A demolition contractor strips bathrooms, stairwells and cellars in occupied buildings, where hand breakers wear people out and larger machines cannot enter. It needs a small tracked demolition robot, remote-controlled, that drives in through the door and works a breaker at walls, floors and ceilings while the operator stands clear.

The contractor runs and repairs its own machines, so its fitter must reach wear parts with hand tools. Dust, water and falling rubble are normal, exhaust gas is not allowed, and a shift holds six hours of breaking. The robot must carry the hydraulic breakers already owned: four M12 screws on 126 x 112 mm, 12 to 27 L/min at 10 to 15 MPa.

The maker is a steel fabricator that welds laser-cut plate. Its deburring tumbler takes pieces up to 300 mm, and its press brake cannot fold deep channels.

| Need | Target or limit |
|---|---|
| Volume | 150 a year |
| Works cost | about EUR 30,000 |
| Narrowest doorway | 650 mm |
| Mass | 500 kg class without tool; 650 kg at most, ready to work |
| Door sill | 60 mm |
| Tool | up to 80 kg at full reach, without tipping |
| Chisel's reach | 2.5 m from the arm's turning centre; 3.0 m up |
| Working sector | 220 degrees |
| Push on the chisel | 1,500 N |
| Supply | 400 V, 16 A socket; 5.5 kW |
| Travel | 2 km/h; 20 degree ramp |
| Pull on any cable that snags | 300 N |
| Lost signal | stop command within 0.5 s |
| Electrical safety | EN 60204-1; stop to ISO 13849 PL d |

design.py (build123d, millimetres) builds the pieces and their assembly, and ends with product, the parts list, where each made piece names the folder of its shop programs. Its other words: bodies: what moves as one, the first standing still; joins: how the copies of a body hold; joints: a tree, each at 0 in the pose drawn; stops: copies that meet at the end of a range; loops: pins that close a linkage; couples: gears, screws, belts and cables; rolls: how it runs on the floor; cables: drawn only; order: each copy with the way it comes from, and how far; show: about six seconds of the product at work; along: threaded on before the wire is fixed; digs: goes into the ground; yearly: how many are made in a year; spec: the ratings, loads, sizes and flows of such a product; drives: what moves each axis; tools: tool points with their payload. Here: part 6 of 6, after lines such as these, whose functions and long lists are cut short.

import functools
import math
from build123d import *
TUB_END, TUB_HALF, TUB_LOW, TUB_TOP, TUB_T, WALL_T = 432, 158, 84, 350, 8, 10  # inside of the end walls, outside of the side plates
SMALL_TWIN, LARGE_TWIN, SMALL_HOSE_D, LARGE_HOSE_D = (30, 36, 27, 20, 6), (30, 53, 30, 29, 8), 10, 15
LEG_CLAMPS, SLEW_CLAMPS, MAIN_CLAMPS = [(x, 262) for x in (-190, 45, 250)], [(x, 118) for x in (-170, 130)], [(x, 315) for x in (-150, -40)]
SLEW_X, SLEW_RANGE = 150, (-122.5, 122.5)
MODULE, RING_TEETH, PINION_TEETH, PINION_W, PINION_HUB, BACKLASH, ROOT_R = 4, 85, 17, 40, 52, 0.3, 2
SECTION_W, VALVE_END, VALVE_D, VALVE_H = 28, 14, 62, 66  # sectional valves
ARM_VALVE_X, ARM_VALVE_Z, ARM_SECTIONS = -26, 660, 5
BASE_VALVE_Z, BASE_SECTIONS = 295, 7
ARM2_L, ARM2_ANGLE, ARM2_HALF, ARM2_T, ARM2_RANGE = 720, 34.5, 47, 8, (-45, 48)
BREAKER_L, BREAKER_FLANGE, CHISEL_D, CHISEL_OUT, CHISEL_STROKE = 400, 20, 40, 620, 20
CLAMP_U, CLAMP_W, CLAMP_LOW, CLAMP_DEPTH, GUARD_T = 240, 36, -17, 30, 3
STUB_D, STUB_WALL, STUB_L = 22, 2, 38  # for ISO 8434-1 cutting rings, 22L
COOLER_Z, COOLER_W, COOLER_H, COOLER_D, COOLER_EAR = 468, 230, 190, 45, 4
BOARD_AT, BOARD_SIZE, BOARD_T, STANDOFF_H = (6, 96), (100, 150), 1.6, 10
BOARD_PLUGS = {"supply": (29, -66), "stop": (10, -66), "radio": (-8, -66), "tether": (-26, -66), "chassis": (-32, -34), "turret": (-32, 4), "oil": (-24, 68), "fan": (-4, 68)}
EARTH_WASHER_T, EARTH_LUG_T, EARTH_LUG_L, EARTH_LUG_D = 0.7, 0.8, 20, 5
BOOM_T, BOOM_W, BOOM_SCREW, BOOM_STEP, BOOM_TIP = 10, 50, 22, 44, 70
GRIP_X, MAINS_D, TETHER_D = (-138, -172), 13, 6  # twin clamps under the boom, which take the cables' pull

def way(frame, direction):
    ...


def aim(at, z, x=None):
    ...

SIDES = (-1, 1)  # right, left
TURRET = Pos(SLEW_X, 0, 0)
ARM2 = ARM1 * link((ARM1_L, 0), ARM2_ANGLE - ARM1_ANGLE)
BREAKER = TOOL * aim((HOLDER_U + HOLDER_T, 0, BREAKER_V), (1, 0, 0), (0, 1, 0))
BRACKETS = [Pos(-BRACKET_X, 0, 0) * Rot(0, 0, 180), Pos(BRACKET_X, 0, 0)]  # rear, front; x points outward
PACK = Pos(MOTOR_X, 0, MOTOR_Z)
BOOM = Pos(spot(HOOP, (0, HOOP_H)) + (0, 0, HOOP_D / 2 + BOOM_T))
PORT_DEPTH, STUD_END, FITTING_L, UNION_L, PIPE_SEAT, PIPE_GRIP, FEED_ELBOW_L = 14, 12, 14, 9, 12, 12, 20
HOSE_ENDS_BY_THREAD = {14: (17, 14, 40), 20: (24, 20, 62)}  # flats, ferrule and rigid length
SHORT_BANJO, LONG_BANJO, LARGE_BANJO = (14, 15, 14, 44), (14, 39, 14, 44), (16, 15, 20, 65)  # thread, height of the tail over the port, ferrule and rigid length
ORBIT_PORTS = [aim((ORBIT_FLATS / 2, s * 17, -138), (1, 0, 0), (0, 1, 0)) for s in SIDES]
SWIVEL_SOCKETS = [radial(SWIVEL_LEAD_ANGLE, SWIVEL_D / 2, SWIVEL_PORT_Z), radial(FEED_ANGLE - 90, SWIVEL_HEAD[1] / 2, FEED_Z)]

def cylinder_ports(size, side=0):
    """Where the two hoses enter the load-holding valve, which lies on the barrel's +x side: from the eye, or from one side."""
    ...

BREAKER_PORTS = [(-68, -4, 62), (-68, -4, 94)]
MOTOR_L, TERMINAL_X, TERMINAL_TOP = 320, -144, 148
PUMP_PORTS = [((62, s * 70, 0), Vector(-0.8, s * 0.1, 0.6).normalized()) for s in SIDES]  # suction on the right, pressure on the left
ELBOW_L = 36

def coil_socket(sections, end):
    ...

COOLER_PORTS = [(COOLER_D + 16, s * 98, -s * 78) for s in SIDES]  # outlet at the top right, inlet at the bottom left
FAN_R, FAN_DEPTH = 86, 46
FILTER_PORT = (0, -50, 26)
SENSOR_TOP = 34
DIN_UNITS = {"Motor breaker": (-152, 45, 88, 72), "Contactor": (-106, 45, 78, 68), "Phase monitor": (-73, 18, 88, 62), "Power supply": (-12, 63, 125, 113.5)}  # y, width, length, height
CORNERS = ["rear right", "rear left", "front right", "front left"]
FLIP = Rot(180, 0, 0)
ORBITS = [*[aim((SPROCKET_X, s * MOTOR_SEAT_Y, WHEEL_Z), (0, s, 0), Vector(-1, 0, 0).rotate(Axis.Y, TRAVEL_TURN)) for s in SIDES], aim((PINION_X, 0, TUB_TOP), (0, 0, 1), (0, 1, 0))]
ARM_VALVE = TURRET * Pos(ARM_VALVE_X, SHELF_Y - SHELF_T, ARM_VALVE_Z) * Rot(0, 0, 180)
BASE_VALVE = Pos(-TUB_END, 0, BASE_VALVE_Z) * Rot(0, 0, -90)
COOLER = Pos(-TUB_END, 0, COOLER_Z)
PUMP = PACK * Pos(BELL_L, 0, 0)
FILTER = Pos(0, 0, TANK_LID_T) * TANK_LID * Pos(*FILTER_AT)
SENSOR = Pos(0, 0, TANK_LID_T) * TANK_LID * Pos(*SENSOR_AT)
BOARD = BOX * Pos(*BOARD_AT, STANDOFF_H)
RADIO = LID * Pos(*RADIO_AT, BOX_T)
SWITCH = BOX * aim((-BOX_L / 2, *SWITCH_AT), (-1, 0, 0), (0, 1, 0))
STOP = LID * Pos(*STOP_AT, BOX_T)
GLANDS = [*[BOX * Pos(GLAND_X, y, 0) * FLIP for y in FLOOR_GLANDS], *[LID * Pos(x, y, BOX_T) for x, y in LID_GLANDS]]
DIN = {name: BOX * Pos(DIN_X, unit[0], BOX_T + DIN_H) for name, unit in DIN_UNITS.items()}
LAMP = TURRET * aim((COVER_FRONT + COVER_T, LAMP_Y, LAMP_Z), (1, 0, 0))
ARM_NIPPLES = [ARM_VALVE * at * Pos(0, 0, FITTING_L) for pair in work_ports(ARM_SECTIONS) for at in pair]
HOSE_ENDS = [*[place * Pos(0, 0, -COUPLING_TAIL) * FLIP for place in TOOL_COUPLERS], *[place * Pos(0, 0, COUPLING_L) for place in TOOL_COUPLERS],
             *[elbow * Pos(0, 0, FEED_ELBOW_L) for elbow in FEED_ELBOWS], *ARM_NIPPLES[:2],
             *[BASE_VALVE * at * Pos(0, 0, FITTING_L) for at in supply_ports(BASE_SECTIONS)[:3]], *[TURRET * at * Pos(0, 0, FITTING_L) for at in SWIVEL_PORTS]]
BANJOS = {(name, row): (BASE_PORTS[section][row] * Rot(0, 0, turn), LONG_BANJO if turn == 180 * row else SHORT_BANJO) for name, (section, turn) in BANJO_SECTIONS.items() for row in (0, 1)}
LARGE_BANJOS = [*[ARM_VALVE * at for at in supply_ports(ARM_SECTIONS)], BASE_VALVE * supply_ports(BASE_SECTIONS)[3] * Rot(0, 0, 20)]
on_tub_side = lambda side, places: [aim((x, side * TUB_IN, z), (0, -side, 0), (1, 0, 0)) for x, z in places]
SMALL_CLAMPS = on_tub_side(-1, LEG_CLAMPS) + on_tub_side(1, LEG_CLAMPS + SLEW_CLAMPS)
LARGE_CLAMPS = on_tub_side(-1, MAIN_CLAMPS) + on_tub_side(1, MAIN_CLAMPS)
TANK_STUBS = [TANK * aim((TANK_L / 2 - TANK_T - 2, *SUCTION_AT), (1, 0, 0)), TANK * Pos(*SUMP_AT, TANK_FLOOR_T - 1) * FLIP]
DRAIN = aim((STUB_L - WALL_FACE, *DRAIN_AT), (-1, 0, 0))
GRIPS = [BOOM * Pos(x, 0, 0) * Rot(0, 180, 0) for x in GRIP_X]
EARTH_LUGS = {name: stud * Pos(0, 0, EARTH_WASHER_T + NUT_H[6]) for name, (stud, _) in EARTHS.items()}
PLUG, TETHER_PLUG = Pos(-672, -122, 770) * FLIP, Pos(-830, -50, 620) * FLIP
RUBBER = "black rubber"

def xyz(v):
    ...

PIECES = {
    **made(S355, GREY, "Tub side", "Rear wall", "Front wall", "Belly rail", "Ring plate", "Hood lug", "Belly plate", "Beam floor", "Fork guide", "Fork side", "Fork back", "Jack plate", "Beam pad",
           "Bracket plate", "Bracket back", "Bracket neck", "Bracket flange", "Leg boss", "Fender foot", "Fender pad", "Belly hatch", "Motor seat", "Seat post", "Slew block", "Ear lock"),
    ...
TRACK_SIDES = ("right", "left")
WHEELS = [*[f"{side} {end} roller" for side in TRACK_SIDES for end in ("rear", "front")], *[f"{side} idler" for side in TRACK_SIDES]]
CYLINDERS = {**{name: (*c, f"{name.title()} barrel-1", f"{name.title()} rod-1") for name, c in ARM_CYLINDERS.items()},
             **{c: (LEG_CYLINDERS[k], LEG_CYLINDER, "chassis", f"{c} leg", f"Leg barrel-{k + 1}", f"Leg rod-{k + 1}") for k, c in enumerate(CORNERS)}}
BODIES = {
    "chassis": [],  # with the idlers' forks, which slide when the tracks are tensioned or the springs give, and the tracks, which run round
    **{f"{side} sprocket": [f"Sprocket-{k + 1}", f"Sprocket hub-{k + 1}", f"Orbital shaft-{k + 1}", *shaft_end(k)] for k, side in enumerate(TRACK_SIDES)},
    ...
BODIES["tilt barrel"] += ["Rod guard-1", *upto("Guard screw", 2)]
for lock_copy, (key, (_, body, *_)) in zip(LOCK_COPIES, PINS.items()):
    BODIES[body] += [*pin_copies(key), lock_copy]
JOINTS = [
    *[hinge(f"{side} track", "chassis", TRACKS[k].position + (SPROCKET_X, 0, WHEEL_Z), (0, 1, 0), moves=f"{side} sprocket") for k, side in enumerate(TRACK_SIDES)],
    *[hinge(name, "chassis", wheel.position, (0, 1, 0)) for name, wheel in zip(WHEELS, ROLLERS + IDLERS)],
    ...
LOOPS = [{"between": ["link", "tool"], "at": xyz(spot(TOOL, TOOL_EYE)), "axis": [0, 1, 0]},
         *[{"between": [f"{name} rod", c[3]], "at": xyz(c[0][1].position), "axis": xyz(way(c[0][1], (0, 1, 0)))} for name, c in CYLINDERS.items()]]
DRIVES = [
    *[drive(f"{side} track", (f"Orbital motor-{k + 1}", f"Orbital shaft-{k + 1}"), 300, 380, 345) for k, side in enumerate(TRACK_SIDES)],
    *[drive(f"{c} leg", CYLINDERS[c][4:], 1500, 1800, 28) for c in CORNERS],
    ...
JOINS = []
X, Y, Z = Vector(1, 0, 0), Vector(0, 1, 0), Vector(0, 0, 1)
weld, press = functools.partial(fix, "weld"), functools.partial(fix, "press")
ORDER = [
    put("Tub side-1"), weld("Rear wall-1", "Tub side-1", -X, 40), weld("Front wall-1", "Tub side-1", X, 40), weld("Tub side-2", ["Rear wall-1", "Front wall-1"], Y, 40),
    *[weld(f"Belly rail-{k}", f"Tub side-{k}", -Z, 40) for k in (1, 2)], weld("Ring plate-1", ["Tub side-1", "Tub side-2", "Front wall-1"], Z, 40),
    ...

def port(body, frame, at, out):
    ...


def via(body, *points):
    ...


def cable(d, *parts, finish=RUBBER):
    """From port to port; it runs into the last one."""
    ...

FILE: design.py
def hose(d, *parts):
    """From end to end by its corners; it takes each in the widest bend that fits."""
    bodies, points = zip(*[(body, Vector(*at)) for part in (*parts[:-1], parts[-1][::-1]) for body, at in part])
    runs = [b - a for a, b in zip(points, points[1:])]
    ways = [run.normalized() for run in runs]
    turns = [0, *[(b - a).length / (b + a).length for a, b in zip(ways, ways[1:])], 0]
    radii = [run.length / max(a + b, 0.001) for run, a, b in zip(runs, turns, turns[1:])]
    path = [(bodies[0], points[0], ways[0])]
    for k, (a, b) in enumerate(zip(ways, ways[1:]), 1):
        r = min(radii[k - 1], radii[k])
        start, end = (points[k] - a * r * turns[k], a), (points[k] + b * r * turns[k], b)
        middle = (points[k] + (b - a) * r * turns[k] / (2 + (a + b).length), (a + b).normalized())
        before, after = bodies[k - 1] == bodies[k], bodies[k + 1] == bodies[k]  # toward another body it hangs free
        path += [(bodies[k], *step) for step, wanted in ((start, before), (middle, turns[k] > 0.3 or not (before and after)), (end, after)) if wanted]
    kept = path[:1]
    for step in path[1:]:
        if min((step[1] - other).length for other in (kept[-1][1], points[-1])) > 5:
            kept.append(step)
    return {"d": d, "finish": RUBBER, "through": [[body, xyz(at), xyz(out)] for body, at, out in (*kept, (bodies[-1], points[-1], ways[-1]))]}


def lead(body, frame, run, rigid=0):
    """A hose leaves along the frame's z: straight for the length of a crimped end that isn't drawn, and on to its first corner."""
    return via(body, *[(frame * Pos(0, 0, z)).position for z in sorted({0, rigid, rigid + run})])


def held(body, frame, length, before, after):
    """Straight along the frame's x, from the corner before its clamps to the one after them."""
    return via(body, *[(frame * Pos(x, 0, 0)).position for x in (-before, 0, length, length + after)])


def clamped(clamps, size, level, before, after):
    """Forward through the lower (-1) or upper (1) way of twin clamps."""
    long, _, high, pitch, _ = size
    start = (clamps[0] * Pos(-long / 2, 0, high / 2)).position + Z * level * pitch / 2
    return held("chassis", Pos(start), clamps[-1].position.X - clamps[0].position.X + long, before, after)


def on_arm(lane, before, after):
    y, v = CLAMP_LANES[lane]
    return held("arm 2", ARM2 * Pos(CLAMP_U - CLAMP_W / 2, y - ARM2_HALF - CLAMP_DEPTH / 2, v), CLAMP_W, before, after)


def banjo(body, place, size, run):
    return lead(body, place * aim((size[3], 0, size[1]), X), run)


def base_port(name, row, run):
    return banjo("chassis", *BANJOS[name, row], run)


def large_end(body, k, run):
    return lead(body, HOSE_ENDS[k] * Pos(0, 0, LARGE_END), run)


def small_end(k, run):
    return lead("turret", ARM_NIPPLES[k] * Pos(0, 0, SMALL_END), run)


def cylinder_port(name, k, run):
    (barrel, _), size, *_ = CYLINDERS[name]
    right = -round(way(barrel, Y).Y) if name in ("lift", "dip", "tilt") else 0
    return lead(f"{name} barrel", barrel * cylinder_ports(size, right)[k], run, SMALL_END)


def pump_port(k, run, rigid):
    return lead("chassis", PUMP * aim(*PUMP_PORTS[k]) * Pos(0, 0, ELBOW_L), run, rigid)


def breaker_port(k):
    return port("tool", BREAKER * Pos(0, LARGE_END, 0), BREAKER_PORTS[k], -Y) + port("tool", BREAKER, BREAKER_PORTS[k], Y)


def leg_hose(end, side, row):
    """To the leg on one side of a bracket. It enters on the other side and crosses in a sagging loop, which is drawn out as the leg is stowed."""
    name, bracket = CORNERS[2 * end + (side * SIDES[end] > 0)], BRACKETS[end]
    y, z = -side * SECTION_W, BASE_VALVE_Z - VALVE_H / 2 - (SHORT_BANJO, LONG_BANJO)[row][1]
    x, loop, k, run = LEG_LOOPS[side, row]
    if end:
        start, rise, before, after, turn, ahead = FRONT_LEG_RUNS[row]
        tub = [base_port(name, row, start), via("chassis", (rise[0], -side * rise[1], rise[2])), clamped(on_tub_side(-side, LEG_CLAMPS), SMALL_TWIN, -SIDES[row], before, after),
               via("chassis", (turn[0], -side * turn[1], turn[2]), (TUB_END - ahead, y, z), (TUB_END, y, z))]
    else:
        tub = [base_port(name, row, 0)]
    return hose(SMALL_HOSE_D, *tub, via("chassis", *[(bracket * Pos(*at)).position for at in ((x, y, z), *loop)]), cylinder_port(name, k, run))


SMALL_END, LARGE_END = (size[2] for size in HOSE_ENDS_BY_THREAD.values())
CLAMP_LANES = [(0, 33), (0, 17), (5, 3), (-5, 3), (5, -7), (-5, -7)]
# by side and row: the corner outside the grommet, those of the loop, the port, and the run to it
LEG_LOOPS = {(1, 0): (-10, [(-15, 15, 170), (-20, 77, 188), (-12, 98, 304)], 1, 37), (1, 1): (32, [(-5, 22, 169), (-7, 80, 191), (4, 87, 298)], 0, 51),
             (-1, 0): (10, [(-7, -15, 174), (-20, -75, 194), (-12, -95, 303)], 0, 43), (-1, 1): (17, [(22, -17, 149), (14, -81, 178), (9, -96, 303)], 1, 34)}
FRONT_LEG_RUNS = [(22, (-334, 138, 269), 40, 70, (380, 80, 257), 38), (20, (-290, 134, 250), 40, 70, (380, 80, 231), 38)]
VALVES = {"chassis": (BASE_VALVE, BASE_SECTIONS), "turret": (ARM_VALVE, ARM_SECTIONS)}


def coil_port(body, end):
    frame, sections = VALVES[body]
    return port(body, frame, *coil_socket(sections, end))


def terminal(name, side, y=0):
    """On the rear (-1) or front (1) shoulder of a unit on the rail."""
    _, _, length, high = DIN_UNITS[name]
    return port("chassis", DIN[name], (side * (length / 4 + 11), y, high - 22), Z)


def board_port(name, x=0):
    return port("chassis", BOARD, (BOARD_PLUGS[name][0] + x, BOARD_PLUGS[name][1], BOARD_T), Z)


def earth_port(name):
    return port("chassis", EARTH_LUGS[name], (EARTH_LUG_L, 0, 0), X)


def gland_way(k, y=0):
    """Out of the box through a gland."""
    return port("chassis", GLANDS[k], (0, y, -8), Z) + port("chassis", GLANDS[k], (0, y, 24), Z)


def grip_way(side):
    """Rearward through both clamps."""
    long, _, high, pitch, _ = LARGE_TWIN
    return [point for grip, end in zip(GRIPS, SIDES) for point in port("chassis", grip, (end * long / 2, side * pitch / 2, high / 2), X)]


def coil(x, pitch, top, r, drops):
    """Loops that hang over the boom, one for each drop; each starts at its bottom."""
    points = []
    for k, drop in enumerate(drops):
        centre, wide = top - r, r + 3 * (k % 2)
        loop = [(0, centre - drop - wide, Y), (wide, centre - drop, Z), (r, centre, Z), (0, top, -Y), (-r, centre, -Z), (-wide, centre - drops[(k + 1) % len(drops)], -Z)]
        points += [["chassis", xyz((x + pitch * (k + j / 6), y, z)), xyz(out)] for j, (y, z, out) in enumerate(loop)]
    return points


STEP_TOP, TIP_TOP = (round(BOOM.position.Z) + BOOM_T + rise for rise in (BOOM_STEP, BOOM_TIP))
MAINS_COIL = coil(-606, -15, STEP_TOP + 13, 60, (200, 175, 195, 160, 190, 170, 200, 180)) + coil(-728, 14, STEP_TOP + 30, 77, (205, 230, 210, 225, 205))[:-1]
TETHER_COIL = coil(-784, -7, TIP_TOP + 14, 38, (130, 165, 115, 145, 180))[:-1]
MOTOR_RUN = [*gland_way(0), *via("chassis", (-380, -154, 461), (-347, -143, 373), (-294, -117, 333), (-214, -68, 327)),
             *port("chassis", PACK, (TERMINAL_X - 48, -30, TERMINAL_TOP - 42), -X)]
GREY_CORD, EARTH_WIRE, ORANGE_CORD = "grey plastic", "#7fb030 plastic", "#f07a28 plastic"

CABLES = [
    # tank, pump, chassis valve, rotary union, cooler and filter; the long runs lie in clamps on the tub sides, clear of the power pack
    hose(28, lead("chassis", TANK_STUBS[0] * Pos(0, 0, STUB_L), 51), via("chassis", (32, -111, 300), (156, -144, 325)), pump_port(0, 30, 0)),
    hose(LARGE_HOSE_D, large_end("chassis", 8, 34), clamped(LARGE_CLAMPS[2:], LARGE_TWIN, -1, 34, 110), pump_port(1, 36, LARGE_END)),
    hose(LARGE_HOSE_D, large_end("chassis", 10, 36), clamped(LARGE_CLAMPS[:2], LARGE_TWIN, 1, 36, 19), large_end("chassis", 11, 58)),
    hose(LARGE_HOSE_D, large_end("chassis", 9, 53), clamped(LARGE_CLAMPS[2:], LARGE_TWIN, 1, 33, 21), large_end("chassis", 12, 58)),
    hose(14, banjo("chassis", LARGE_BANJOS[2], LARGE_BANJO, 24), via("chassis", (-318, 36, 357)), lead("chassis", COOLER * aim(COOLER_PORTS[1], X), 55)),
    cable(14, port("chassis", COOLER, COOLER_PORTS[0], X),
          via("chassis", (-335, -112, 540), (-319, -147, 534), (-325, -197, 553), (-309, -218, 585), (-276, -215, 607), (-231, -194, 618)),
          port("chassis", FILTER, FILTER_PORT, -Y)),
    hose(16, lead("chassis", TANK_STUBS[1] * Pos(0, 0, STUB_L), 41), via("chassis", (-328, 83, 224)), lead("chassis", DRAIN * FLIP, 55)),
    # slew motor and legs; the travel motors are piped
    hose(SMALL_HOSE_D, base_port("slew", 0, 58), via("chassis", (-287, 114, 217), (-240, 141, 197)), clamped(SMALL_CLAMPS[6:], SMALL_TWIN, -1, 47, 224),
         lead("chassis", ORBITS[2] * ORBIT_PORTS[0], 49, FITTING_L + SMALL_END)),
    hose(SMALL_HOSE_D, base_port("slew", 1, 56), via("chassis", (-260, 105, 252), (-215, 129, 220)), clamped(SMALL_CLAMPS[6:], SMALL_TWIN, 1, 51, 173),
         lead("chassis", ORBITS[2] * ORBIT_PORTS[1], 46, FITTING_L + SMALL_END)),
    *[leg_hose(end, side, row) for end in (0, 1) for side in SIDES for row in (0, 1)],
    # from the feed pipes to the arm valve; both ends turn with the turret
    hose(17, large_end("turret", 4, 44), via("turret", (80, -249, 630), (250, -214, 690), (261, -180, 845), (133, -158, 923), (16, -118, 860)),
         banjo("turret", LARGE_BANJOS[0], LARGE_BANJO, 38)),
    hose(17, large_end("turret", 5, 50), via("turret", (130, -204, 636), (275, -199, 671), (277, -194, 859), (135, -184, 942), (-30, -146, 868)),
         banjo("turret", LARGE_BANJOS[1], LARGE_BANJO, 46)),
    # reach and lift cylinders
    hose(SMALL_HOSE_D, small_end(6, 71), via("turret", (189, -165, 474), (300, -135, 450), (361, -36, 449)), cylinder_port("reach", 0, 41)),
    hose(SMALL_HOSE_D, small_end(7, 65), via("turret", (190, -182, 478), (312, -145, 452), (378, -26, 450)), cylinder_port("reach", 1, 45)),
    hose(SMALL_HOSE_D, small_end(8, 46), via("turret", (-11, -75, 534), (27, -75, 738)), via("arm 1", (-53, -68, 756), (-68, -71, 646)), via("lift barrel", (-133, -93, 682)),
         cylinder_port("lift", 1, 43)),
    hose(SMALL_HOSE_D, small_end(9, 49), via("turret", (-14, -86, 537), (28, -87, 738)), via("arm 1", (-51, -80, 760), (-62, -85, 646)), via("lift barrel", (-125, -111, 681)),
         cylinder_port("lift", 0, 51)),
    # the bundle to the clamp on the second arm: breaker, tilt cylinder and dip cylinder
    hose(16, large_end("turret", 6, 65), via("turret", (314, -91, 477), (335, -87, 782)), via("arm 1", (37, -96, 817)), via("arm 2", (-92, -96, 914), (-66, -91, 1066)),
         on_arm(0, 35, 89), large_end("arm 2", 0, 79)),
    hose(16, large_end("turret", 7, 78), via("turret", (344, -103, 483), (369, -80, 781)), via("arm 1", (43, -79, 836)), via("arm 2", (-70, -93, 922), (-56, -83, 1047)),
         on_arm(1, 48, 89), large_end("arm 2", 1, 43)),
    hose(SMALL_HOSE_D, small_end(2, 110), via("turret", (360, -76, 470), (384, -76, 791)), via("arm 1", (38, -68, 853)), via("arm 2", (-62, -79, 930), (-42, -73, 1036)),
         on_arm(2, 52, 74), via("arm 2", (388, -53, 1197), (553, -52, 1322)), via("arm 3", (568, -78, 1379)), cylinder_port("tilt", 0, 64)),
    hose(SMALL_HOSE_D, small_end(3, 113), via("turret", (362, -93, 468), (385, -85, 791)), via("arm 1", (43, -87, 852)), via("arm 2", (-61, -106, 936), (-28, -114, 1040)),
         on_arm(3, 36, 42), via("arm 2", (378, -113, 1177), (568, -44, 1310)), via("arm 3", (580, -61, 1374)), cylinder_port("tilt", 1, 59)),
    hose(SMALL_HOSE_D, small_end(4, 111), via("turret", (375, -87, 450), (392, -67, 797)), via("arm 1", (46, -69, 866)), via("arm 2", (-39, -72, 936), (-29, -69, 1031)),
         on_arm(4, 72, 45), cylinder_port("dip", 1, 87)),
    hose(SMALL_HOSE_D, small_end(5, 101), via("turret", (388, -125, 452), (395, -81, 797)), via("arm 1", (46, -88, 868)), via("arm 2", (-60, -129, 956), (-13, -117, 1016)),
         on_arm(5, 54, 36), cylinder_port("dip", 0, 71)),

    # from the couplings to the breaker
    cable(LARGE_HOSE_D, port("arm 2", HOSE_ENDS[2], (0, 0, LARGE_END), Z), via("arm 2", (610, -96, 1399)), via("arm 3", (785, -74, 1380), (1124, 84, 1367)),
          via("tool", (1252, 56, 1315), (1260, -24, 1227), (1167, -80, 1168)), breaker_port(0)),
    cable(LARGE_HOSE_D, port("arm 2", HOSE_ENDS[3], (0, 0, LARGE_END), Z), via("arm 2", (645, -76, 1359)), via("arm 3", (789, -20, 1350), (1159, 135, 1307)),
          via("tool", (1270, 58, 1216), (1275, -30, 1191), (1197, -85, 1161)), breaker_port(1)),
    # 400 V: inlet cable, coiled on the boom; wiring of the box and motor cable
    cable(MAINS_D, port("chassis", SWITCH, (0, -17, -22), -Y), gland_way(4), via("chassis", (-392, -33, 850)), grip_way(-1),
          via("chassis", (-571, -37, 833), (-586, -77, 732), (-598, -55, 655)),
          MAINS_COIL, via("mains plug", (-670, -113, 820)), port("mains plug", PLUG, (0, 0, 20), -Z)),
    cable(8, port("chassis", SWITCH, (-17, 0, -18), -X), via("chassis", (-386, -116, 714), (-375, -134, 708)), terminal("Motor breaker", -1, 10), finish=GREY_CORD),
    cable(7, terminal("Motor breaker", 1, -10), via("chassis", (-303, -150, 709), (-304, -126, 708)), terminal("Contactor", 1, -7), finish=GREY_CORD),
    cable(11, terminal("Contactor", -1, 4), via("chassis", (-378, -121, 723), (-395, -155, 722), (-401, -171, 689)), MOTOR_RUN),
    cable(4, port("chassis", SWITCH, (-10, -4, -30), -Z), terminal("Phase monitor", -1), finish=GREY_CORD),
    cable(5, port("chassis", SWITCH, (13, -17, -8), -Y), via("chassis", (-400, -47, 740), (-388, -32, 749)), terminal("Power supply", -1, -8), finish=GREY_CORD),
    cable(4, port("chassis", SWITCH, (0, 17, -24), Y), earth_port("supply"), finish=EARTH_WIRE),
    cable(4, earth_port("chassis"), via("chassis", (-419, -12, 648)), earth_port("on chassis"), finish=EARTH_WIRE),
    cable(4, earth_port("lid"), via("chassis", (-396, -58, 738), (-372, -58, 745)), earth_port("on lid"), finish=EARTH_WIRE),
    cable(4, earth_port("motor"), MOTOR_RUN, finish=EARTH_WIRE),  # from the gland on it is a core of the motor cable
    # 24 V: supply, stop circuit, radio and tether
    cable(5, terminal("Power supply", 1, 10), via("chassis", (-296, 17, 752), (-302, 47, 732)), board_port("supply"), finish=GREY_CORD),
    cable(5, board_port("stop", 3), via("chassis", (-311, 34, 719), (-303, 11, 748), (-292, -40, 753)), port("chassis", STOP, (0, 17, -20), Y), finish=GREY_CORD),
    cable(3, port("chassis", STOP, (8, 17, -32), Y), terminal("Phase monitor", 1, 4), finish=GREY_CORD),
    cable(3, terminal("Phase monitor", 1, -2), via("chassis", (-301, -79, 692), (-302, -92, 696)), terminal("Contactor", 1, 6), finish=GREY_CORD),
    cable(3, terminal("Contactor", -1, 17), via("chassis", (-364, -79, 712), (-365, -46, 740), (-363, 16, 737), (-348, 29, 706), (-328, 27, 670)),
          board_port("stop", -3), finish=GREY_CORD),
    cable(5, port("chassis", RADIO, (-3, 0, 0), -Z), board_port("radio"), finish=GREY_CORD),
    cable(5, port("chassis", STOP, (-8, 17, -10), Y), via("chassis", (-280, -20, 761), (-277, 34, 751), (-309, 45, 744)), port("chassis", RADIO, (3, 0, 0), -Z), finish=GREY_CORD),
    cable(TETHER_D, board_port("tether"), gland_way(5), grip_way(1),
          via("chassis", (-590, 5, 885), (-670, 10, 890), (-720, 0, 895), (-750, -15, 870), (-770, -35, 825), (-780, -30, 790)),
          TETHER_COIL, port("tether plug", TETHER_PLUG, (0, 0, 12), -Z), finish=ORANGE_CORD),
    # 24 V: valve coils, lamp, fan and oil sensor; the turret's lead ends on each side of the slip ring
    cable(10, board_port("chassis"), via("chassis", (-370, 78, 671), (-384, 107, 671)), gland_way(2), via("chassis", (-389, 148, 476), (-395, 146, 390)),
          coil_port("chassis", -1)),
    cable(10, board_port("turret"), via("chassis", (-369, 113, 667), (-384, 141, 668)), gland_way(3),
          via("chassis", (-381, 156, 466), (-358, 138, 380), (-300, 108, 337), (-184, 94, 338), (-55, 100, 325), (40, 106, 312), (105, 108, 312), (180, 98, 332), (204, 66, 335)),
          port("chassis", TURRET * SWIVEL_SOCKETS[0], (0, 0, 0), Z)),
    cable(10, port("turret", TURRET * SWIVEL_SOCKETS[1], (0, 0, 0), Z), via("turret", (70, 18, 458), (5, -35, 468), (-22, -95, 525), (-32, -125, 610), (-15, -128, 695)), coil_port("turret", 1)),
    cable(4.5, coil_port("turret", -1), via("turret", (212, -119, 720), (211, -100, 706), (217, -78, 692), (235, -80, 678)), port("turret", LAMP, (0, -27, 12), -Y)),
    cable(5, board_port("fan"), via("chassis", (-336, 147, 669), (-347, 110, 667), (-388, 56, 662), (-402, 14, 659), (-402, -42, 657), (-386, -105, 654)), gland_way(1, 3),
          port("chassis", COOLER, (COOLER_D + FAN_DEPTH / 2, 0, FAN_R + 4), Z)),
    cable(5, board_port("oil"), via("chassis", (-354, 148, 671), (-362, 112, 675), (-387, 63, 657), (-402, 15, 649), (-402, -42, 646), (-394, -70, 645), (-394, -106, 651)),
          gland_way(1, -3),
          via("chassis", (-358, -97, 576), (-344, -69, 576), (-342, -28, 579), (-345, 46, 584), (-347, 101, 578), (-347, 156, 568), (-333, 195, 567), (-314, 212, 574), (-289, 216, 591), (-259, 196, 625), (-230, 155, 660), (-203, 129, 663)),
          port("chassis", SENSOR, (0, 0, SENSOR_TOP), Z)),
]


def legs(angle):
    return {f"{c} leg": angle for c in CORNERS}


def arm(slew, first, second, third, tilt):
    return {"slew": slew, "arm 1": first, "arm 2": second, "arm 3": third, "tool tilt": tilt}


def blows(count):
    return [{"move": {"chisel": out}, "seconds": 0.08} for _ in range(count) for out in (CHISEL_STROKE, 0)]


SHOW = [
    {"move": {**legs(90), **arm(0, 0, 10, -15, -10)}, "seconds": 0.9},
    {"move": {"roll": 400}, "seconds": 1},
    {"move": {**legs(0), **arm(40, -35, 42, 30, -32)}, "seconds": 1.2}, *blows(4),
    {"move": arm(-40, -45, 42, 12, -73), "seconds": 1.5}, *blows(4),
    {"move": arm(0, 0, 0, 0, 0), "seconds": 1},
]

product = {
    "name": "Remote demolition robot, 500 kg class",
    "yearly": 150,
    "pieces": PIECES,
    "bodies": BODIES,
    "joins": JOINS,
    "joints": JOINTS,
    "stops": [*[{"joint": "slew", "at": end, "between": ["Slew stop-1", "Slew block-1"]} for end in SLEW_RANGE],
              {"joint": "arm 2", "at": ARM2_RANGE[0], "between": ["Second arm side-1", "Fold stop-1"]},
              {"joint": "arm 2", "at": ARM2_RANGE[1], "between": ["Tail block-1", "Raise stop-1"]}],
    "loops": LOOPS,
    "couples": [{"follows": "pinion", "drive": "slew", "ratio": -RING_TEETH / PINION_TEETH, "between": ["Pinion-1", "Outer race-1"]},
                *[{"follows": f"{side} idler", "drive": f"{side} track", "between": [f"Idler-{k + 1}", f"Sprocket-{k + 1}"], "belt": f"Track-{k + 1}"} for k, side in enumerate(TRACK_SIDES)],
                *[{"follows": WHEELS[j], "drive": f"{TRACK_SIDES[j // 2]} track", "between": [f"Roller-{j + 1}", f"Sprocket-{j // 2 + 1}"], "belt": f"Track-{j // 2 + 1}"} for j in range(4)]],
    "rolls": {"along": [1, 0, 0], "wheels": [[f"{side} track", f"Sprocket-{k + 1}"] for k, side in enumerate(TRACK_SIDES)]},
    "drives": DRIVES,
    "tools": [{"on": "Holder plate-1", "at": xyz((BREAKER * Pos(0, 0, BREAKER_L / 2)).position), "payload_kg": 80}],
    # 400 V 16 A, three phases and earth: plug, 5 x 2.5 mm2 cable, main switch, motor breaker, contactor, 5.5 kW pump motor (11 A); the phase monitor and the
    #   power supply branch off behind the switch, and the earth core ends on a stud of its own; the motor's earth and the bonds of lid and chassis each have another.
    #   The motor cable has its own earth core, and two thermistor cores that run on to the phase monitor; wires that run together are drawn as one lead
    # 24 V 10 A from the power supply to the board's supply socket. On the board: 5 V 0.5 A for the logic, and a 0.5 A branch for radio, tether and oil sensor.
    # Stop circuit: two channels, which no chip of the board can bridge. Each runs through a contact of the stop button and a stop relay of the receiver.
    #   The receiver opens both relays when the operator presses his stop, by radio or by tether, and 0.3 s after his signal is lost; only a reset closes them.
    # 24 V coil rail, 4.2 A with six coils on: from a 7 A fuse it leaves the stop socket, passes the first channel and comes back, so a stop closes every valve.
    # Contactor coil, 24 V 0.2 A: second channel, phase monitor, coil, and a low-side switch on the board, so a stop also cuts the motor.
    # Tracks, slew and legs: 14 coils of 0.7 A on 2 A low-side switches, each behind a quick 1 A fuse, by the chassis lead. Arm and breaker: 10 coils, and the 0.5 A lamp, by the turret lead.
    # Turret lead, 14 x 0.5 mm2, with a keyed plug on each side of the slip ring: each pin of the board's turret socket has a core and the 5 A ring of its own number.
    #   Rings 1 and 8 in parallel: coil rail, behind the stop, 3.5 A with five coils on. 2 to 6: coils 1A to 5A. 9 to 13: coils 1B to 5B. 15 to 18: spare.
    #   Ring 14: the lamp's feed, from its own 1 A fuse ahead of the stop. Ring 7: its switched return. This pair passes through the arm valve's wiring rail,
    #   insulated from the coils, to the lamp's cable, so a stop leaves the lamp on and the coils dead.
    # Fan, 2.5 A: a 30 A low-side switch, a 4 A fuse and its own lead. Oil level and temperature: two 24 V inputs. Fan and sensor leads share a gland with a two-hole insert.
    # Receiver: RS-485 to the controller; the tether's pair crosses the board to the receiver's cable input.
    # Brakes: a load-holding valve on each cylinder; in each orbital motor a spring-applied brake, which the working pressure lifts. The operator steers by sight, so there are no encoders.
    "cables": CABLES,
    "order": ORDER,
    "digs": ["Chisel-1"],
    "show": SHOW,
    "spec": {"grams": 555000, "volts": 400, "watts": 5500,
             "loads": [{"on": "Chisel-1", "newtons": 1500, "way": xyz(way(BREAKER, -Z)), "at": xyz((BREAKER * Pos(0, 0, BREAKER_L + CHISEL_OUT)).position)}]},  # the breaker's feed
}
